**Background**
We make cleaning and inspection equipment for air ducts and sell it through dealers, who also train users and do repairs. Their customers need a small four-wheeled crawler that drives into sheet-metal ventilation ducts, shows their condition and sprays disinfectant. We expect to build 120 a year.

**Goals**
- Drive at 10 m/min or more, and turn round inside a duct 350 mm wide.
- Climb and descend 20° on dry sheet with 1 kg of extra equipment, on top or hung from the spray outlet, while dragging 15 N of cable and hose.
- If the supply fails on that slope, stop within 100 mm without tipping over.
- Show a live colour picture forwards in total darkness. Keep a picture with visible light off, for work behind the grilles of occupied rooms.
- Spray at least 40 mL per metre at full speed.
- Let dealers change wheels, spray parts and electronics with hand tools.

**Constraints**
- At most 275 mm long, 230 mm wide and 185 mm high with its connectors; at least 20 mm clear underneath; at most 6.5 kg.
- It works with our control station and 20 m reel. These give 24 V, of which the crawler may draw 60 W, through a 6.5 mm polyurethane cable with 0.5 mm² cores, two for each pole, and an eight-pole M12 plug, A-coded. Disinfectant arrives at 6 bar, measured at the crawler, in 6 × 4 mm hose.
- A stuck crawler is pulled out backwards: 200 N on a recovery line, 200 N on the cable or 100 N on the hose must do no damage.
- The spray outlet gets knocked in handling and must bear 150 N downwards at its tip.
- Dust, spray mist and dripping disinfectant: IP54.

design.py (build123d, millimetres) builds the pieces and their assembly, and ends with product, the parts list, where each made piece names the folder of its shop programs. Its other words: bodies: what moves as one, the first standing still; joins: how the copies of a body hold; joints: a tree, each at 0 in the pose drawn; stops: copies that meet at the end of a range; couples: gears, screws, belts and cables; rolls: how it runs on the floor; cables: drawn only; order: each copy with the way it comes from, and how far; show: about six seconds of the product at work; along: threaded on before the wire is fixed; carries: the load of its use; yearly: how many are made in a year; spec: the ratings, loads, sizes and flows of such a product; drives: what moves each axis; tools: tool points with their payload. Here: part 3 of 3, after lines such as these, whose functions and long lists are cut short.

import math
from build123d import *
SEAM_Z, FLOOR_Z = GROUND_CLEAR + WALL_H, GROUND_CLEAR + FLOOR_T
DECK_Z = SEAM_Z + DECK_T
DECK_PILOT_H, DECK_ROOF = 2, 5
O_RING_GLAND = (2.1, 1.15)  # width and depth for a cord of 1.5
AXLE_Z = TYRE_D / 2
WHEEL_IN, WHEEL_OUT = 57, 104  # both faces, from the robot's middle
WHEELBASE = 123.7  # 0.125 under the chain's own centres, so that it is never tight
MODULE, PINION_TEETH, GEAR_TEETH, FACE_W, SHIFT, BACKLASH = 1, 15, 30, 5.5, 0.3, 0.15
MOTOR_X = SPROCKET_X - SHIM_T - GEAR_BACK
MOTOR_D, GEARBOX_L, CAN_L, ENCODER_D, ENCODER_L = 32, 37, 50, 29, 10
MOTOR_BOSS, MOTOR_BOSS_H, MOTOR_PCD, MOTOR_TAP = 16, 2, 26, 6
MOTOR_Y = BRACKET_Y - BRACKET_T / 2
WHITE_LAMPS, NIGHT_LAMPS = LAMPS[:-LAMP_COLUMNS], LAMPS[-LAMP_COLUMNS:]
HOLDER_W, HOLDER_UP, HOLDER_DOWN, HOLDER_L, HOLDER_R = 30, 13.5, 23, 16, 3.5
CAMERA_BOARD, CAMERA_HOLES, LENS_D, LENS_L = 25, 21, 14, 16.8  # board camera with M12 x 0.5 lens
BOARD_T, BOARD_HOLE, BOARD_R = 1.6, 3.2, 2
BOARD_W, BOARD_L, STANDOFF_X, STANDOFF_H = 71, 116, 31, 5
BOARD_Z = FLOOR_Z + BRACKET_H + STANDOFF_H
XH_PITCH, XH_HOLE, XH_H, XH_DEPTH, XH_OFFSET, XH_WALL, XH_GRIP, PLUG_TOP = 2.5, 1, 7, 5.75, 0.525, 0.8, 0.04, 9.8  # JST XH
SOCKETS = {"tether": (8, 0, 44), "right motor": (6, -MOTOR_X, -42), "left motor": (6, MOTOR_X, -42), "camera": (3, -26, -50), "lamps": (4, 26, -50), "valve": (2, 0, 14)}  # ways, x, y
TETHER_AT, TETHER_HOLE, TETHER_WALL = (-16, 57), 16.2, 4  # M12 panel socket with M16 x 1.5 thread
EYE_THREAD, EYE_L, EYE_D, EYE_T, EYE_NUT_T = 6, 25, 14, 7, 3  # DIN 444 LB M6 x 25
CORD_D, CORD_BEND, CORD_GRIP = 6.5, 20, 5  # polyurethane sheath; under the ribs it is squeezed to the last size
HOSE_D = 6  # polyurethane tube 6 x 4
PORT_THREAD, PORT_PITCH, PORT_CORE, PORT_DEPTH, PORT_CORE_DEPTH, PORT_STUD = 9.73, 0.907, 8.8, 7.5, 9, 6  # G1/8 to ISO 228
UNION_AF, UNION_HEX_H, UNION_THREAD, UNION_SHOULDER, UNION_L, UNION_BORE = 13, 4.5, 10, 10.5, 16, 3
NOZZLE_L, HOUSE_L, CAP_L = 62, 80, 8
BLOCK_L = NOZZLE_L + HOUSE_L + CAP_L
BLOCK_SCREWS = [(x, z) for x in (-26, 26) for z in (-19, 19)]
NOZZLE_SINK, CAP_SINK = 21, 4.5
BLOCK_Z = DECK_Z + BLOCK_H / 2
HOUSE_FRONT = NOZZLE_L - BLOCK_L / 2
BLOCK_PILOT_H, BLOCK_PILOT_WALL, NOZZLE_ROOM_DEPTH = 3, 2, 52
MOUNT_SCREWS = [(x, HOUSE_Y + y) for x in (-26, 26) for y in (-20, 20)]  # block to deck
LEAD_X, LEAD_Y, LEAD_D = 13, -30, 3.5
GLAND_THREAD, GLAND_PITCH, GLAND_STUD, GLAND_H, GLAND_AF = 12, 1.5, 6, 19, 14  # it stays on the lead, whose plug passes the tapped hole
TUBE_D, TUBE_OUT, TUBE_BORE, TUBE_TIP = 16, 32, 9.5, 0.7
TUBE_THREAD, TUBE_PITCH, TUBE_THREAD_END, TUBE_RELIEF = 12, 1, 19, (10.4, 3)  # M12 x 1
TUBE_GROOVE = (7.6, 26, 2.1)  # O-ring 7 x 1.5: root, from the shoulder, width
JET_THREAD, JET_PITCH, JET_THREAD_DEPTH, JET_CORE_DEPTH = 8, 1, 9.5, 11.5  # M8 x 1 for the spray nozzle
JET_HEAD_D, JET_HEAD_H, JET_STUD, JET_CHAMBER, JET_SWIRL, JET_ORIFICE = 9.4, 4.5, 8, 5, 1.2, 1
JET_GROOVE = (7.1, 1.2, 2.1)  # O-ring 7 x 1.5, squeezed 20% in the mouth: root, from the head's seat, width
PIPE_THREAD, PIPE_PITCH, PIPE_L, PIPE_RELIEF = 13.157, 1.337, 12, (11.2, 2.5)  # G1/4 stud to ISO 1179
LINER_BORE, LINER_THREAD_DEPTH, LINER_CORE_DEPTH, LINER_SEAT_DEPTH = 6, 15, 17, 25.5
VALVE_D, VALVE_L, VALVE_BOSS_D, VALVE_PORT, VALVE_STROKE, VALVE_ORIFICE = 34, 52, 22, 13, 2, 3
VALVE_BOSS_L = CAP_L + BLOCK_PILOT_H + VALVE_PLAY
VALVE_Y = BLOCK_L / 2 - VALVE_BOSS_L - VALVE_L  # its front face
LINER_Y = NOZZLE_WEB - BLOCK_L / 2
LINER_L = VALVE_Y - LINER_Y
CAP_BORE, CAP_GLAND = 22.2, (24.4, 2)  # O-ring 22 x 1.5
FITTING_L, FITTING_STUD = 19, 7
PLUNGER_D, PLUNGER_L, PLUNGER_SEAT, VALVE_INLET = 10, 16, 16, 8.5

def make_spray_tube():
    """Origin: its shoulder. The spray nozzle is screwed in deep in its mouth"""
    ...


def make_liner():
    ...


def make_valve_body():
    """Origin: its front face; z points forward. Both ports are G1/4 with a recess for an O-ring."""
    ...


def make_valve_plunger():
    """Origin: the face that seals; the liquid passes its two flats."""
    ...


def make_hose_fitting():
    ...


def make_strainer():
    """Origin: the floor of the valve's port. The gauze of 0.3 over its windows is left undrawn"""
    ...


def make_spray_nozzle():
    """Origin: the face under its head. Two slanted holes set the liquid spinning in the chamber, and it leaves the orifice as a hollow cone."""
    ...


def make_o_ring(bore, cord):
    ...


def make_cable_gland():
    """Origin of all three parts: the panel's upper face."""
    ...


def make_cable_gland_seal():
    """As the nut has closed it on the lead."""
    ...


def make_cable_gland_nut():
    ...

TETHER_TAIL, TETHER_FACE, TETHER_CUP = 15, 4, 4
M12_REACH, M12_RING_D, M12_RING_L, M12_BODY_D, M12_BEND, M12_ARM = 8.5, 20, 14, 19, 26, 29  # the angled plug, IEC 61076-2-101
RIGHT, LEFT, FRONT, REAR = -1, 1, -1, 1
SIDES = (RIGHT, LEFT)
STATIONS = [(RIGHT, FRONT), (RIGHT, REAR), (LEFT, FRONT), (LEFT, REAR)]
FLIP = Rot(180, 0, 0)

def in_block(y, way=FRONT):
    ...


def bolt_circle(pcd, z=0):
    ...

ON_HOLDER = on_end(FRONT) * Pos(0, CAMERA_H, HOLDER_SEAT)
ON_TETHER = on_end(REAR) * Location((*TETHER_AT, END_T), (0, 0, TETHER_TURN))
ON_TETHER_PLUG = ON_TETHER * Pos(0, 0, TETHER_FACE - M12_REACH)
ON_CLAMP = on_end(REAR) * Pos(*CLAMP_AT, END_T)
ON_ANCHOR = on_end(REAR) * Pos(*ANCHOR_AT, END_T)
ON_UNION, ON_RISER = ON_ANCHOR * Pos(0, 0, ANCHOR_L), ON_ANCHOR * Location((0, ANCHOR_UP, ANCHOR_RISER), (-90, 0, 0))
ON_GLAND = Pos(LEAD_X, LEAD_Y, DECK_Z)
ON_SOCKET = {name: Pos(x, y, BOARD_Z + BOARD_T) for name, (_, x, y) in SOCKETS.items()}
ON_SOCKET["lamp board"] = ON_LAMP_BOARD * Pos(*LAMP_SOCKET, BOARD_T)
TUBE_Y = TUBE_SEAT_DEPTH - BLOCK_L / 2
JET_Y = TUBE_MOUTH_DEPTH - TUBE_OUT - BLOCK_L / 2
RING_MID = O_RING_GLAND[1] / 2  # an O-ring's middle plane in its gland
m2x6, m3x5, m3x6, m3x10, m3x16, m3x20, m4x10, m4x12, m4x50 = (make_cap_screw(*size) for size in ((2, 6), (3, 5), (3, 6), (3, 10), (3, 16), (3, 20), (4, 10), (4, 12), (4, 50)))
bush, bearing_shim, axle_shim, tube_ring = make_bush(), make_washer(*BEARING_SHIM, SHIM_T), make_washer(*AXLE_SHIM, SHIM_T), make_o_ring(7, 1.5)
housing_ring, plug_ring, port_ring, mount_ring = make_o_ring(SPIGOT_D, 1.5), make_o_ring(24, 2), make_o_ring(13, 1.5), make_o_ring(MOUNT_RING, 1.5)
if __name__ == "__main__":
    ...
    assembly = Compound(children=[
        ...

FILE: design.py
        *[in_block(HOUSE_FRONT) * Pos(x, y, NOZZLE_L - NOZZLE_SINK) * m4x50 for x, y in BLOCK_SCREWS],  # Nozzle block screw
        *[in_block(HOUSE_FRONT + HOUSE_L, REAR) * Pos(x, y, CAP_L - CAP_SINK) * m4x12 for x, y in BLOCK_SCREWS],  # Cap screw
        *[Pos(x, y, DECK_Z - DECK_ROOF) * FLIP * m4x10 for x, y in MOUNT_SCREWS],  # Mounting screw
        *[Pos(x, y, DECK_Z - RING_MID) * mount_ring for x, y in MOUNT_SCREWS],  # Mounting O-ring
        ON_GLAND * make_cable_gland(),  # Cable gland-1
        ON_GLAND * make_cable_gland_seal(),  # Cable gland seal-1
        ON_GLAND * make_cable_gland_nut(),  # Cable gland nut-1
        in_block(TUBE_Y) * make_spray_tube(),  # Spray tube-1
        in_block(JET_Y) * make_spray_nozzle(),  # Spray nozzle-1
        in_block(TUBE_Y + TUBE_GROOVE[1] + TUBE_GROOVE[2] / 2) * tube_ring,  # Tube O-ring-1
        in_block(JET_Y - JET_GROOVE[1] - JET_GROOVE[2] / 2) * tube_ring,  # Nozzle O-ring-1
        in_block(LINER_Y) * make_liner(),  # Liner-1
        in_block(VALVE_Y) * make_valve_body(),  # Solenoid valve-1
        in_block(VALVE_Y + PLUNGER_SEAT) * make_valve_plunger(),  # Valve plunger-1
        *[in_block(y) * port_ring for y in (VALVE_Y + RING_MID, BLOCK_L / 2 - RING_MID)],  # Port O-ring
        in_block(BLOCK_L / 2 - CAP_L - BLOCK_PILOT_H + CAP_GLAND[1] / 2) * make_o_ring(VALVE_BOSS_D, 1.5),  # Cap O-ring-1
        in_block(BLOCK_L / 2 - VALVE_PORT) * make_strainer(),  # Strainer-1
        in_block(BLOCK_L / 2, REAR) * make_hose_fitting(),  # Hose fitting-1
    ])


# ================================================================ product
def copies(name, *numbers):
    return [f"{name}-{n}" for n in numbers]


def span(name, first, count):
    return copies(name, *range(first, first + count))


def put(names, way=None, travel=30, **more):
    return {"put": [names] if isinstance(names, str) else names, **({"from": list(way), "travel": travel} if way else {}), **more}


def made(folder, material="aluminium 6061-T6", finish="aluminium", **more):
    return {"folder": folder, "material": material, "finish": finish, **more}


def bought(name, material=None, finish=None, grams=None, **more):
    return {"bought": name, **{k: v for k, v in (("material", material), ("finish", finish), ("grams", grams)) if v}, **more}


def thread(male, d, pitch, z0, z1, x=0, y=0):
    return {"male": male, "d": d, "pitch": pitch, "from": [x, y, z0], "to": [x, y, z1]}


def stainless(name):
    return bought(name, "stainless steel", "stainless steel")


def o_ring(size, compound="NBR"):
    return bought(f"ORING {size}", f"rubber {compound}", "black rubber")


def plate_screws(length, grams):
    return bought(f"countersunk cross-recess screw DIN 965 M4x{length} A2", "stainless steel", "stainless steel", grams, threads=[thread(True, 4, 0.7, -2, -length)])


WHEELS = ["right front wheel", "right rear wheel", "left front wheel", "left rear wheel"]
MOTORS = ["right motor", "left motor"]
AXLES = ["Front axle-1", "Rear axle-1", "Front axle-2", "Rear axle-2"]
LAMP_COPIES = span("White LED", 1, len(WHITE_LAMPS)) + span("Infrared LED", 1, len(NIGHT_LAMPS))
HEADERS = ["Supply header-1", "Video header-1", *copies("Drive header", 1, 2), "Lamp header-1", "Two-way header-1"]  # on the main board
GEAR_MOTOR = "planetary gear motor 32 mm, 24 V 15 W, 66:1, 70 rpm, 1.4 N m, 0.9 A, Hall encoder, with lead"
VALVE = "in-line solenoid valve 2/2, G1/4, 24 V 5 W, closed at rest, 10 bar, stainless with EPDM, flats 19, with lead"
GLAND = "cable gland M12 x 1.5 with reducing seal, for 2 to 5 mm, IP68"
UNION = "push-on fitting G1/8 with union nut, tube 6 x 4, straight, stainless, 25 bar"
TETHER_PLUG = "circular cable plug M12 A, 8 pins, angled, 30 V, 2 A"
TYRE = "1/8 buggy tyre 114 x 42 with foam insert"
TETHER = "circular connector M12 A, 8 pins, panel, front mount, 30 V, 2 A, IP67"
CAMERA = "day and night colour board camera 25 x 25, 700 lines, 12 V 1 W, M12 lens 3.6 mm with dual-band filter for daylight and 850 nm, with lead"
X, Y, Z = (1, 0, 0), (0, 1, 0), (0, 0, 1)
FORWARD, BELOW = (0, -1, 0), (0, 0, -1)


def wheel_body(n):
    names = ["Rim", "Tyre", "Tyre foam", "Wheel disc", "Wheel washer", "Wheel screw", "Hub plug", "Plug O-ring", "Bearing spacer", "Thrust ring", "Key", "Sprocket", "Axle shim", "Shaft circlip"]
    gear = [f"Bevel gear-{n // 2}", f"Key-{4 + n // 2}", f"Axle shim-{4 + n // 2}"] if STATIONS[n - 1][1] == REAR else []
    return [AXLES[n - 1], *[f"{name}-{n}" for name in names], *copies("Bearing inner ring", n, n + 4), *gear]


def pinion_steps(k):
    near, far = ([f"Pinion bearing outer ring-{n}", f"Pinion bearing inner ring-{n}"] for n in (k, k + 2))
    return [{"group": f"pinion {k}", "steps": [put(f"Bevel pinion-{k}"), put(near, FORWARD, 15), put(f"Pinion spacer-{k}", FORWARD, 15), put(far, FORWARD, 15)]}, put(f"@pinion {k}", Y, 20)]


def cartridge_steps(n):
    side, end = STATIONS[n - 1]
    out, inward = (side, 0, 0), (-side, 0, 0)
    return {"group": f"cartridge {n}", "steps": [
        put(f"Bearing housing-{n}"), put([f"Bearing outer ring-{n}", f"Bearing inner ring-{n}"], out, 35), put(f"Bearing spacer-{n}", out),
        put([f"Bearing outer ring-{n + 4}", f"Bearing inner ring-{n + 4}"], out), put(f"Bearing shim-{n}", out, 15), put(f"Bore circlip-{n}", out, 15), put(f"Shaft seal-{n}", out, 15),
        put(AXLES[n - 1], out, 90), put(f"Thrust ring-{n}", inward, 60), put(f"Key-{n}", (0, 0, end), 25)]}


def side_steps(k):
    side, both = SIDES[k - 1], (2 * k - 1, 2 * k)
    out, inward = (side, 0, 0), (-side, 0, 0)
    return {"group": f"side {k}", "steps": [
        put(f"Side plate-{k}"), put(copies("Housing O-ring", *both), out, 10), *[step for n in both for step in (cartridge_steps(n), put(f"@cartridge {n}", out, 60))],
        put(span("Housing screw", 8 * k - 7, 8), out, 45), put(copies("Sprocket", *both), inward, 55), put(f"Axle shim-{4 + k}", inward, 45), put(f"Key-{4 + k}", Z, 25), put(f"Bevel gear-{k}", inward, 45),
        put(copies("Axle shim", *both), inward), put(copies("Shaft circlip", *both), inward), put(f"Chain-{k}", in_place="opened"), put(f"Chain slipper-{k}", Z, 30),
        put(copies("Slipper washer", *both), inward), put(copies("Slipper screw", *both), inward)]}


def wheel_steps(n):
    out = (STATIONS[n - 1][0], 0, 0)
    return [{"group": f"wheel {n}", "steps": [put(f"Rim-{n}"), put([f"Tyre-{n}", f"Tyre foam-{n}"], out, 50)]}, put(f"@wheel {n}", out, 45),
            put(f"Wheel disc-{n}", out), put(f"Wheel washer-{n}", out), put(f"Wheel screw-{n}", out),
            {"group": f"plug {n}", "steps": [put(f"Hub plug-{n}"), put(f"Plug O-ring-{n}", out, 12)]}, put(f"@plug {n}", out, 15)]

def cable(d, finish, *points):
    return {"d": d, "finish": finish, "through": [["frame", list(at), list(way)] for at, way in points]}


def into(name):
    """The end of a lead in its plug on the main board."""
    return (*SOCKETS[name][1:], BOARD_Z + BOARD_T + PLUG_TOP), BELOW


PLUGS_Z = BOARD_Z + BOARD_T + PLUG_TOP
ENCODER_Y = MOTOR_Y - GEARBOX_L - CAN_L - ENCODER_L / 2
CAMERA_LEAD = (ON_HOLDER * Pos(0, CAMERA_BOARD / 2, -HOLDER_L - BOARD_T - 1.7)).position
LAMP_LEAD = (ON_SOCKET["lamp board"] * Pos(0, 0, PLUG_TOP)).position
TETHER_LEAD = (ON_TETHER * Pos(0, 0, -TETHER_TAIL - TETHER_CUP)).position
LOOP_Z, LOOP_R = SEAM_Z, 12  # the valve lead's spare loop, which lets the deck be lifted
DIP_Z = DECK_Z - GLAND_STUD - LOOP_R  # where that lead has turned level under its gland


def along(place, *points):
    """Points of a cable, each with its direction, from a piece's coordinates."""
    return [((place * Pos(at)).position, (place * Pos(Vector(way).normalized())).position - place.position) for at, way in points]


def arch(start, name):
    """A lead that rises from start and bows over into its plug."""
    (x, y, z), _ = into(name)
    return [(start, Z), ((start[0], start[1], z), Z), ((x, (start[1] + y) / 2, z + abs(y - start[1]) / 2), (0, math.copysign(1, y - start[1]), 0)), into(name)]


product = {
    "name": "Four-wheeled duct inspection and spray crawler",
    "yearly": 120,
    "pieces": {
        "Floor": made("floor"), "Side plate": made("side_plate"), "Front plate": made("front_plate"), "Rear plate": made("rear_plate"), "Deck": made("deck"),
        "Deck gasket": made("deck_gasket", "foam", "black foam"),  # closed-cell EPDM
        "Motor bracket": made("motor_bracket"), "Motor stay": made("motor_stay"), "Pedestal": made("pedestal"),
        "Chain slipper": made("chain_slipper", "acetal (POM)", "white plastic"),
        "Bearing housing": made("bearing_housing"), "Bearing spacer": made("bearing_spacer", "stainless steel 303", "stainless steel"),
        "Thrust ring": made("thrust_ring", "stainless steel 303", "stainless steel"),
        "Pinion spacer": made("pinion_spacer", "stainless steel 303", "stainless steel"),
        "Front axle": made("front_axle", "stainless steel 303", "stainless steel"),
        "Rear axle": made("rear_axle", "stainless steel 303", "stainless steel"),
        "Rim": made("rim"), "Wheel disc": made("wheel_disc"), "Hub plug": made("hub_plug"),
        "Window": made("window", "PC", "clear"), "Lamp seal": made("lamp_seal", "rubber EPDM", "black rubber"),
        "Tether clamp": made("tether_clamp"), "Hose anchor": made("hose_anchor", "stainless steel 316", "stainless steel"),
        "Camera holder": made("camera_holder", "acetal (POM)", "black plastic"),
        "Lamp board": made("lamp_board", "FR4", "green"), "Main board": made("main_board", "FR4", "green"),
        "Valve housing": made("valve_housing"), "Nozzle block": made("nozzle_block"), "Block cap": made("block_cap"),
        "Spray tube": made("spray_tube", "stainless steel 316", "stainless steel", threads=[
            thread(True, TUBE_THREAD, TUBE_PITCH, -TUBE_RELIEF[1], -TUBE_THREAD_END), thread(False, JET_THREAD, JET_PITCH, TUBE_Y - JET_Y, TUBE_Y - JET_Y - JET_THREAD_DEPTH)]),
        "Liner": made("liner", "stainless steel 316", "stainless steel",
                      threads=[thread(False, TUBE_THREAD, TUBE_PITCH, 0, -LINER_THREAD_DEPTH), thread(True, PIPE_THREAD, PIPE_PITCH, -LINER_L - PIPE_RELIEF[1], -LINER_L - PIPE_L)]),

        "Tyre": bought(TYRE, "rubber NR", "black rubber", 62), "Tyre foam": bought(TYRE, "foam", "grey foam", 6),
        "Gearbox": bought(GEAR_MOTOR, "steel and zinc", "steel", 145, threads=[thread(False, 3, 0.5, 0, -MOTOR_TAP, p.position.X, p.position.Y) for p in bolt_circle(MOTOR_PCD)]),
        "Motor": bought(GEAR_MOTOR, "zinc steel", "grey zinc steel", 165), "Motor shaft": bought(GEAR_MOTOR, "steel C45", "steel", 6),
        # Gear teeth and chains are brushed with a tacky lithium EP grease, NLGI 2, at assembly and every 200 hours.
        "Bevel gear": bought("bevel gear module 1, 30 teeth, ratio 2:1, hardened C45, bore 10, keyway 3", "steel C45", "blackened steel", 30),
        "Bevel pinion": bought("bevel pinion module 1, 15 teeth, ratio 2:1, hardened C45, long hub 12 m5, D-bore 6", "steel C45", "blackened steel", 13),
        "Sprocket": bought("sprocket 04C-1, 13 teeth, hardened, bore 10, keyway 3", "steel C45", "steel", 21),
        "Chain": bought("roller chain 04C-1, simplex, 52 pitches, with connecting link", "steel", "grey steel", 46),  # drawn straight, without its slack of 0.25
        "Bearing outer ring": bought("BEARING 6900"), "Bearing inner ring": bought("BEARING 6900"),
        "Pinion bearing outer ring": bought("BEARING 6801"), "Pinion bearing inner ring": bought("BEARING 6801"),
        "Axle bush": bought("sintered bronze bush 10 x 14 x 10", "sintered bronze SINT-A50, oil-soaked", "bronze", 4.98),
        "Bearing shim": bought("shim ring 16 x 22 x 0.5, steel, DIN 988", "steel", "steel", 0.67), "Axle shim": bought("shim ring 10 x 16 x 0.5, steel, DIN 988", "steel", "steel", 0.48),
        "Shaft seal": bought("rotary shaft seal 15 x 26 x 7, type AS, nbr", "rubber NBR", "black rubber", 5.4),
        "Key": bought("parallel key DIN6885 A 3 x 3 x 10, steel C45", "steel C45", "bright steel", 0.66),
        "Shaft circlip": bought("shaft circlip DIN 471 10 x 1, groove 9.6 x 1.1", "spring steel", "blackened spring steel", 0.43, flexible=True),
        "Bore circlip": bought("bore circlip DIN 472 22 x 1, groove 23 x 1.1", "spring steel", "blackened spring steel", 1, flexible=True),

        "Solenoid valve": bought(VALVE, "stainless steel", "stainless steel", 190, threads=[
            thread(False, PIPE_THREAD, PIPE_PITCH, -O_RING_GLAND[1], -VALVE_PORT),
            thread(False, PIPE_THREAD, PIPE_PITCH, O_RING_GLAND[1] - VALVE_L - VALVE_BOSS_L, VALVE_PORT - VALVE_L - VALVE_BOSS_L)]),
        "Valve plunger": bought(VALVE, "stainless steel", "stainless steel", 7),
        "Hose fitting": bought("push-in fitting G1/4, tube 6 mm, straight, stainless, 15 bar", "stainless steel", "stainless steel", 24, threads=[thread(True, PIPE_THREAD, PIPE_PITCH, -PIPE_PITCH, -FITTING_STUD)]),
        "Anchor fitting": bought("push-in fitting G1/8, tube 6 mm, straight, stainless, 15 bar", "stainless steel", "stainless steel", 14, threads=[thread(True, PORT_THREAD, PORT_PITCH, 0, -PORT_STUD)]),
        "Hose union": bought(UNION, "stainless steel", "stainless steel", 11.5, threads=[thread(True, PORT_THREAD, PORT_PITCH, 0, -PORT_STUD), thread(True, UNION_THREAD, 1, UNION_HEX_H, UNION_SHOULDER)]),
        "Union nut": bought(UNION, "stainless steel", "stainless steel", 5.5, threads=[thread(False, UNION_THREAD, 1, UNION_HEX_H + 1, UNION_SHOULDER + 1)]),
        "Strainer": bought("thimble strainer for a G1/4 port, 50 mesh, stainless", "stainless steel", "stainless steel", 4.4),
        # The nozzle takes nearly all of the 6 bar, and its mist reaches floor, walls and roof: 50 mL for each metre at full speed.
        "Spray nozzle": bought("hollow-cone spray nozzle M8 x 1, hexagon 5.5, 70 degrees, orifice 1 mm, 0.6 L/min at 6 bar, stainless", "stainless steel", "grey steel", 4,
                               threads=[thread(True, JET_THREAD, JET_PITCH, 0, -JET_STUD)]),
        "Housing O-ring": o_ring("28x1.5"), "Plug O-ring": o_ring("24x2"), "Mounting O-ring": o_ring("5x1.5", "EPDM"),
        "Tube O-ring": o_ring("7x1.5", "EPDM"), "Nozzle O-ring": o_ring("7x1.5", "EPDM"), "Port O-ring": o_ring("13x1.5", "EPDM"), "Cap O-ring": o_ring("22x1.5", "EPDM"),
        "Cable gland": bought(GLAND, "brass, nickel plated", "nickel", 8.7, threads=[thread(True, GLAND_THREAD, GLAND_PITCH, 0, -GLAND_STUD)]),
        "Cable gland seal": bought(GLAND, "rubber EPDM", "black rubber", 0.4), "Cable gland nut": bought(GLAND, "brass, nickel plated", "nickel", 5.7),
        "Tow eye": bought("eye bolt DIN 444 LB M6x25, stainless A2", "stainless steel", "stainless steel", 11, threads=[thread(True, EYE_THREAD, 1, -EYE_D / 2, -EYE_L)]),

        "Camera": bought(CAMERA, "FR4", "green", 6), "Camera lens": bought(CAMERA, "glass and plastic", "black plastic", 6),
        "White LED": bought("LED 5", finish="clear"), "Infrared LED": bought("LED 5", finish="dark grey plastic"),  # white and 850 nm, both 20 mA
        "Supply header": bought("JST XH header, 8 ways, 3 A", "PA66", "white plastic", 0.9), "Supply plug": bought("JST XH plug, 8 ways, 3 A", "PA66", "white plastic", 0.9),
        "Drive header": bought("JST XH header, 6 ways, 3 A", "PA66", "white plastic", 0.7), "Drive plug": bought("JST XH plug, 6 ways, 3 A", "PA66", "white plastic", 0.7),
        "Video header": bought("JST XH header, 3 ways, 3 A", "PA66", "white plastic", 0.4), "Video plug": bought("JST XH plug, 3 ways, 3 A", "PA66", "white plastic", 0.4),
        "Lamp header": bought("JST XH header, 4 ways, 3 A", "PA66", "white plastic", 0.5), "Lamp plug": bought("JST XH plug, 4 ways, 3 A", "PA66", "white plastic", 0.5),
        "Two-way header": bought("JST XH header, 2 ways, 3 A", "PA66", "white plastic", 0.3), "Two-way plug": bought("JST XH plug, 2 ways, 3 A", "PA66", "white plastic", 0.3),
        # The socket is sold with a rubber ring under its flange, which is left undrawn
        "Tether socket": bought(TETHER, "brass, nickel plated", "nickel", 18, threads=[thread(True, 16, 1.5, -TETHER_TAIL, 0), thread(False, 12, 1, -5, TETHER_FACE)]),
        "Tether socket insert": bought(TETHER, "pa66", "black plastic", 2), "Tether socket contacts": bought(TETHER, "brass, gold plated", "gold", 1.1),
        "Tether socket nut": bought(TETHER, "brass, nickel plated", "nickel", 2.8, threads=[thread(False, 16, 1.5, -TETHER_WALL - 3, -TETHER_WALL)]),
        "Tether plug": bought(TETHER_PLUG, "pa66", "black plastic", 8.9), "Tether plug pins": bought(TETHER_PLUG, "brass, gold plated", "gold", 0.53),
        "Tether plug ring": bought(TETHER_PLUG, "brass, nickel plated", "nickel", 13.5, threads=[thread(True, 12, 1, 0, M12_REACH)]),

        "Plate screw": plate_screws(16, 1.6), "Deck screw": plate_screws(20, 1.9),
        "Motor screw": stainless("ISO7380 M3x20"), "Motor washer": stainless("ISO7089 M3"), "Anchor screw": stainless("ISO4762 M3x20"), "Clamp screw": stainless("ISO4762 M3x16"),
        "Housing screw": stainless("ISO4762 M3x10"), "Slipper screw": stainless("ISO4017 M3x10"), "Holder screw": stainless("ISO4762 M3x10"),
        "Lamp board screw": stainless("ISO4762 M3x6"), "Main board screw": stainless("ISO4762 M3x5"), "Camera screw": stainless("ISO4762 M2x6"),
        "Nozzle block screw": bought("ISO4762 M4x50", "stainless steel", "blackened steel"), "Cap screw": stainless("ISO4762 M4x12"), "Mounting screw": stainless("ISO4762 M4x10"),
        "Wheel screw": stainless("ISO7380 M6x16"), "Wheel washer": stainless("ISO7089 M6"), "Slipper washer": bought("large or penny washer ISO7093 M3, 9 x 0.8, zinc steel", "steel", "zinc steel", 0.35),
        "Eye nut": stainless("ISO4035 M6"), "Dowel": stainless("ISO2338 3x10"),
        "Standoff": bought("male-female hexagon standoff M3 x 5 + 6, 5.5 across flats, brass", "brass", "brass", 1.2, threads=[thread(True, 3, 0.5, 0, -6), thread(False, 3, 0.5, STANDOFF_H, STANDOFF_H - 4)]),
    },
    "bodies": {"frame": ["Floor-1"], **{name: wheel_body(n) for n, name in enumerate(WHEELS, 1)},
               **{name: [f"Motor shaft-{k}", f"Bevel pinion-{k}", f"Pinion spacer-{k}", *copies("Pinion bearing inner ring", k, k + 2)] for k, name in enumerate(MOTORS, 1)},
               "plunger": ["Valve plunger-1"]},
    "joins": [
        # The dowels are a tap fit in their round holes, and are shut in at both ends; the bearings' outer rings are a push fit between a lip and a circlip or washers.
        *[[f"Bearing inner ring-{n + k}", AXLES[n - 1], "press"] for n in range(1, 5) for k in (0, 4)],
        *[[name, f"Bevel pinion-{k}", "press"] for k in (1, 2) for name in copies("Pinion bearing inner ring", k, k + 2)],
        *[[name, "Pedestal-1", "press"] for name in copies("Axle bush", 1, 2)],
        *[[f"Shaft seal-{n}", f"Bearing housing-{n}", "press"] for n in range(1, 5)],  # its rubber rim is sold oversize, and is drawn as it sits
        *[[f"Tyre-{n}", f"Rim-{n}", "glue"] for n in range(1, 5)],
        *[[f"Plug O-ring-{n}", f"{piece}-{n}", "press"] for n in range(1, 5) for piece in ("Hub plug", "Wheel disc")],  # held by the squeezed ring's friction
        ["Window-1", "Front plate-1", "glue"], ["Lamp seal-1", "Front plate-1", "glue"],  # bedded in clear silicone; self-adhesive
        # Screws hold the walls, the floor and the block's ends; the glue is a non-setting sealant, which lets each plate come off again
        *[[plate, other, "glue"] for plate in copies("Side plate", 1, 2) for other in ("Floor-1", "Front plate-1", "Rear plate-1")],
        *[[plate, "Floor-1", "glue"] for plate in ("Front plate-1", "Rear plate-1")],
        *[[name, "Floor-1", "glue"] for name in span("Plate screw", 16, 6)], ["Cable gland-1", "Deck-1", "glue"],
        *[[end, "Valve housing-1", "glue"] for end in ("Nozzle block-1", "Block cap-1")],
        # Thread sealant that also locks. Tube and nozzle have none: O-rings seal them, and PTFE paste keeps their threads from seizing
        ["Liner-1", "Solenoid valve-1", "glue"], ["Hose union-1", "Hose anchor-1", "glue"], ["Anchor fitting-1", "Hose anchor-1", "glue"],
        # Removable thread lock, on what turns or carries the drive
        *[[f"Wheel screw-{n}", AXLES[n - 1], "glue"] for n in range(1, 5)], ["Tow eye-1", "Floor-1", "glue"],
        *[[name, f"{piece}-{k}", "glue"] for k in (1, 2) for screw, piece, count in (("Motor screw", "Gearbox", 4), ("Housing screw", "Side plate", 8), ("Slipper screw", "Side plate", 2))
          for name in span(screw, count * (k - 1) + 1, count)],
        ["Tether socket insert-1", "Tether socket-1", "press"], ["Tether socket contacts-1", "Tether socket insert-1", "press"], ["Tether plug pins-1", "Tether plug-1", "press"],  # moulded into their units as sold
        *[[name, "Lamp board-1", "solder"] for name in LAMP_COPIES + ["Lamp header-2"]],
        *[[name, "Main board-1", "solder"] for name in HEADERS],
        # The plugs hold by their contact springs and a friction detent
        *[[f"{kind} plug-{n}", f"{kind} header-{n}", "press"] for kind, count in (("Supply", 1), ("Video", 1), ("Drive", 2), ("Lamp", 2), ("Two-way", 1)) for n in range(1, count + 1)],
    ],
    "joints": [
        *[{"name": name, "type": "hinge", "on": "frame", "moves": name, "at": [side * (WHEEL_IN + WHEEL_OUT) / 2, end * WHEELBASE / 2, AXLE_Z], "axis": X} for name, (side, end) in zip(WHEELS, STATIONS)],
        *[{"name": name, "type": "hinge", "on": "frame", "moves": name, "at": [side * MOTOR_X, MOTOR_Y, AXLE_Z], "axis": Y} for name, side in zip(MOTORS, SIDES)],
        {"name": "spray valve", "type": "slide", "on": "frame", "moves": "plunger", "at": [0, VALVE_Y + PLUNGER_SEAT, BLOCK_Z], "axis": Y, "range": [0, VALVE_STROKE]},  # its coil and closing spring are left undrawn
    ],
    "stops": [{"joint": "spray valve", "at": at, "between": ["Valve plunger-1", "Solenoid valve-1"]} for at in (0, VALVE_STROKE)],
    "couples": [
        *[{"follows": MOTORS[k], "drive": WHEELS[2 * k + 1], "ratio": side * GEAR_TEETH / PINION_TEETH, "between": [f"Bevel pinion-{k + 1}", f"Bevel gear-{k + 1}"]} for k, side in enumerate(SIDES)],
        *[{"follows": WHEELS[2 * k], "drive": WHEELS[2 * k + 1], "between": copies("Sprocket", 2 * k + 1, 2 * k + 2), "belt": f"Chain-{k + 1}"} for k in (0, 1)],
    ],
    # Each side: 1.4 N m at 70 rpm through the 2:1 bevels gives 2.6 N m at 35 rpm, or 12.5 m a minute; the driver's current limit holds it to 3 N m.
    # Climbing 30 degrees with payload, 20 N of drag and 0.5 m/s2 asks 1.6 N m a side; turning on the spot asks 1.2.
    # The tether pulls on its clamp 29 above the ground and the hose on its anchor at 38; the centre of mass is 75 high and 58 before the rear axle.
    # Even with all the drag on the hose, rearing takes 85 N on the level, where the tyres give 45 N, and at steady speed 42 N on 20 degrees and 18 N on 30.
    # With 1 kg on the tube it would nose over at 30 degrees. It descends 25, where it bears 0.9 m/s2 of steady braking, or a sudden loss of 0.12 m/s.
    # Grip ends the climb first: dry sheet (0.8) allows 30 degrees with 10 N of drag, or 20 degrees with 20 N.
    "drives": [*[{"joint": WHEELS[2 * k - 1], "by": [f"Gearbox-{k}", f"Motor shaft-{k}"], "rated": 2.6, "peak": 3, "speed": 210, "brake": False} for k in (1, 2)],
               {"joint": "spray valve", "by": ["Solenoid valve-1", "Valve plunger-1"], "rated": 10, "peak": 10, "speed": 100}],
    "rolls": {"along": FORWARD, "wheels": [[name, f"Tyre-{n}"] for n, name in enumerate(WHEELS, 1)]},
    "tools": [{"on": "Spray tube-1", "at": [0, -BLOCK_L / 2 - TUBE_OUT, BLOCK_Z], "payload_kg": 1}],
    "carries": [{"on": ["Deck-1"], "newtons": 10}],
    # Supply: 24 V, 90 W at most, from the control box through 20 m of tether with cores of 0.5 mm2. Box, pump, the length of tether and hose, and the controller's program are left out
    # The box's latching stop button cuts this rail and the pump. The controller must keep to ramps of 0.5 m/s2, stop 0.5 s after the last command, and drop the relays when braking lifts the rail over 27 V.
    # 24 V, 2.5 A peak: tether socket (two contacts a pole, RS-485 pair, balanced video pair), eight-core loom, fuse of 3.15 A, 5 A polarity diode and surge diode on the main board.
    # All this bears the supply's 3.75 A. Each branch has a fast fuse that 3.75 A opens: 1.5 A for a drive, 0.5 A for the valve, 0.25 A for the lamps and for the relays.
    # 12 V and 5 V, 1 A each: short-proof switching converters for up to 36 V on the main board, for the camera and for controller, transceiver, video driver and encoders.
    # Motors: one DRV8871 each, limited to 1 A; six-core leads carry both motor poles, 5 V, ground and the two Hall signals. Under power the encoders hold the robot still.
    # A relay on the inlet, ahead of diode and capacitor, drops with the stop button or a dead tether and puts each motor on 47 ohm; 0.4 s later a second one shorts them.
    # Down 25 degrees with 1 kg on the tube, the speed so falls softly from 0.21 to 0.09 m/s, and the robot stands within 60 mm. On 30 degrees it then only creeps, at about 10 mm/s.
    # Lamps, 0.1 A: a transistor each for white and for infrared, four-core lead. Valve, 0.2 A: one transistor, two-core lead.
    # Camera: three-core lead with 12 V, ground and video; a line driver sends the signal on a pair of its own, which carries no motor current.
    "cables": [
        # The tether's first length: a slack bow from the plug to the clamp, which takes its pull
        cable(CORD_D, "black rubber", *along(ON_TETHER_PLUG, ((M12_ARM, 0, M12_BEND), X)), *along(
            ON_CLAMP, ((-5, 58.5, 16), (0.7, -0.55, -0.45)), ((1, 43, 5.5), (-0.15, -0.9, -0.45)), ((0, 33, CORD_D / 2), FORWARD), ((0, CORD_BEND, CORD_GRIP / 2), FORWARD),
            ((0, 0, CORD_GRIP / 2 + CORD_BEND), Z), ((0, 0, 2 * CORD_BEND), Z))),
        cable(3.5, "grey plastic", (TETHER_LEAD, FORWARD), ((TETHER_LEAD.X, TETHER_LEAD.Y - 12, TETHER_LEAD.Z + 12), Z), ((TETHER_LEAD.X / 2, TETHER_LEAD.Y - 23.5, PLUGS_Z + 12), (-0.6, -0.8, 0)), into("tether")),
        *[cable(3, "black plastic", *arch((side * MOTOR_X, ENCODER_Y, AXLE_Z + ENCODER_D / 2 + 1.3), name)) for side, name in zip(SIDES, MOTORS)],
        cable(2.5, "yellow plastic", (CAMERA_LEAD, Z), ((CAMERA_LEAD.X - 12, CAMERA_LEAD.Y, PLUGS_Z), (-0.7, 0, 0.7)), ((SOCKETS["camera"][1], SOCKETS["camera"][2] - 9, PLUGS_Z + 9), Y), into("camera")),
        cable(2.5, "red plastic", (LAMP_LEAD, Y), ((LAMP_LEAD.X, SOCKETS["lamps"][2] - 10, PLUGS_Z + 10), Y), into("lamps")),
        cable(LEAD_D, "blue plastic", ((LEAD_X, VALVE_Y, DECK_Z + GLAND_H + LOOP_R), FORWARD), ((LEAD_X, LEAD_Y + LOOP_R, DECK_Z + GLAND_H + LOOP_R), FORWARD), ((LEAD_X, LEAD_Y, DECK_Z + GLAND_H), BELOW),
              ((LEAD_X, LEAD_Y, DECK_Z - GLAND_STUD), BELOW), ((LEAD_X + LOOP_R, LEAD_Y, DIP_Z), X), ((LEAD_X + 2 * LOOP_R, LEAD_Y + LOOP_R, DIP_Z), Y), ((LEAD_X + 2 * LOOP_R, SOCKETS["valve"][2] - LOOP_R, LOOP_Z), Y),
              ((LEAD_X + LOOP_R, SOCKETS["valve"][2], LOOP_Z), (-1, 0, 0)), ((11, SOCKETS["valve"][2], PLUGS_Z + 11), (-1, 0, 0)), into("valve")),
        # The short hose from the anchor up to the spray block, and the first length of the one that trails
        cable(HOSE_D, "white plastic", *along(ON_RISER, ((0, 0, FITTING_L), Z)), *along(ON_ANCHOR, ((6, 59, 18), (0.4, 0.6, 0.65)), ((24.5, 87, 23), (0.5, 0.75, -0.45))),
              ((0, BLOCK_L / 2 + FITTING_L, BLOCK_Z), FORWARD)),
        cable(HOSE_D, "white plastic", *along(ON_UNION, ((0, 0, UNION_L), Z), ((0, 0, UNION_L + 10), Z))),
    ],
    "order": [
        put("Floor-1"), put(copies("Dowel", 1, 2), (RIGHT, 0, 0), 15), put(copies("Dowel", 3, 4), (LEFT, 0, 0), 15), put(copies("Dowel", 5, 6, 9, 10), Z, 15),
        {"group": "drive unit", "steps": [
            put("Motor stay-1"), *[put([f"Gearbox-{k}", f"Motor-{k}", f"Motor shaft-{k}"], FORWARD, 100) for k in (1, 2)],
            {"group": "bracket", "steps": [put("Motor bracket-1"), *pinion_steps(1), *pinion_steps(2)]}, put("@bracket", Y), put(span("Motor washer", 1, 8), Y), put(span("Motor screw", 1, 8), Y)]},
        put("@drive unit", Z), put(span("Plate screw", 16, 4), BELOW, 20),
        {"group": "pedestal", "steps": [put("Pedestal-1"), *[put(f"Axle bush-{k}", (side, 0, 0), 15) for k, side in enumerate(SIDES, 1)]]},
        put("@pedestal", Z, 50), put(span("Plate screw", 20, 2), BELOW, 20),
        *[step for k, side in enumerate(SIDES, 1) for step in (side_steps(k), put(f"@side {k}", (side, 0, 0), 55), put(span("Plate screw", 7 + 3 * k, 3), (side, 0, 0), 25))],
        {"group": "front", "steps": [
            put("Front plate-1"), put("Lamp seal-1", Y, 15), put("Window-1", Y, 15), put("Camera holder-1", Y, 15), put(copies("Holder screw", 1, 2), Y),
            {"group": "lamps", "steps": [put("Lamp board-1"), put(LAMP_COPIES, FORWARD, 10), put("Lamp header-2", Y, 10)]},
            put("@lamps", Y), put(span("Lamp board screw", 1, 4), Y), put(["Camera-1", "Camera lens-1"], Y), put(span("Camera screw", 1, 4), Y, 15), put("Lamp plug-2", Y, 15)]},
        put("@front", FORWARD, 40), put(span("Plate screw", 1, 5), FORWARD, 25),
        {"group": "rear", "steps": [put("Rear plate-1"), put(["Tether socket-1", "Tether socket insert-1", "Tether socket contacts-1"], Y), put("Tether socket nut-1", FORWARD, 25)]},
        put("@rear", Y), put(span("Plate screw", 6, 4), Y, 25),
        {"group": "eye", "steps": [put("Tow eye-1"), put("Eye nut-1", FORWARD, 20)]}, put("@eye", Y, 20),
        {"group": "anchor", "steps": [put("Hose anchor-1"), put("Anchor fitting-1", Z, 10), put(["Hose union-1", "Union nut-1"], Y, 10)]}, put("@anchor", Y, 15), put(copies("Anchor screw", 1, 2), Y),
        put(span("Standoff", 1, 4), Z, 40),
        {"group": "controller", "steps": [put("Main board-1"), put(HEADERS, Z, 10)]},
        put("@controller", Z), put(span("Main board screw", 1, 4), Z), put(["Supply plug-1", "Video plug-1", *copies("Drive plug", 1, 2), "Lamp plug-1", "Two-way plug-1"], Z),
        put("Dowel-11", Z, 15),
        {"group": "top", "steps": [
            put("Deck-1"), put(copies("Dowel", 7, 8), Z, 15), put(span("Mounting O-ring", 1, 4), Z, 10), put("Valve housing-1", Z, 20), put(span("Mounting screw", 1, 4), BELOW, 25),
            {"group": "valve line", "steps": [put(["Solenoid valve-1", "Valve plunger-1"]), put("Port O-ring-1", FORWARD, 10), put("Liner-1", FORWARD, 20),
                                              put("Cap O-ring-1", Y, 15), put("Block cap-1", Y, 15), put("Strainer-1", Y), put("Port O-ring-2", Y, 10), put("Hose fitting-1", Y, 20)]},
            put("@valve line", Y, 145), put(span("Cap screw", 1, 4), Y, 25),
            put(["Cable gland-1", "Cable gland seal-1", "Cable gland nut-1"], path=[[0, 0, GLAND_STUD + 1], [30, 0, 0]]), put("Nozzle block-1", FORWARD, 65), put(span("Nozzle block screw", 1, 4), FORWARD, 80),
            {"group": "tube", "steps": [put("Spray tube-1"), put("Tube O-ring-1", Y, 10)]}, put("@tube", FORWARD, 40),
            {"group": "nozzle", "steps": [put("Spray nozzle-1"), put("Nozzle O-ring-1", FORWARD, 10)]}, put("@nozzle", FORWARD, 25), put("Deck gasket-1", BELOW, 10)]},
        put("@top", Z), put(span("Deck screw", 1, 6), Z),
        *[step for n in range(1, 5) for step in wheel_steps(n)],
        put(["Tether plug-1", "Tether plug ring-1", "Tether plug pins-1"], Y, 15), put("Tether clamp-1", Y, 15), put(copies("Clamp screw", 1, 2), Y),
    ],
    "show": [
        {"light": True, "seconds": 0.5},
        {"move": {"roll": 400}, "seconds": 2.2},
        {"move": {"spray valve": VALVE_STROKE}, "seconds": 0.3},
        {"move": {"roll": 0}, "seconds": 2.7},
        {"move": {"spray valve": 0}, "seconds": 0.3},
    ],
    "spec": {
        "grams": 5000,
        "volts": 24, "watts": 60, "ip": 54,
        "mates": [["Solenoid valve-1", "G1/4"], ["Hose anchor-1", "G1/8"]],
        "loads": [{"on": "Tow eye-1", "newtons": 200, "way": Y}, {"on": "Tether clamp-1", "newtons": 200, "way": Y}, {"on": "Hose union-1", "newtons": 100, "way": Y},
                  {"in": "Liner-1", "bar": 6}, {"in": "Hose anchor-1", "bar": 6},
                  {"on": "Spray tube-1", "newtons": 150, "way": BELOW, "at": [0, -BLOCK_L / 2 - TUBE_OUT, BLOCK_Z]}, *[{"joint": WHEELS[k], "newton_metres": 3} for k in (1, 3)]],
        "flows": [{"of": "water", "bar": 6, "in": [0, BLOCK_L / 2 + FITTING_L - 3, BLOCK_Z], "out": [0, 1.5 - BLOCK_L / 2 - TUBE_OUT, BLOCK_Z], "open": {"spray valve": VALVE_STROKE}, "shut": {"spray valve": 0}, "bore": 0.8},
                  {"of": "water", "bar": 6, "in": list((ON_UNION * Pos(0, 0, UNION_L - 2)).position), "out": list((ON_RISER * Pos(0, 0, FITTING_L - 3)).position), "bore": 2.5}],
    },
}
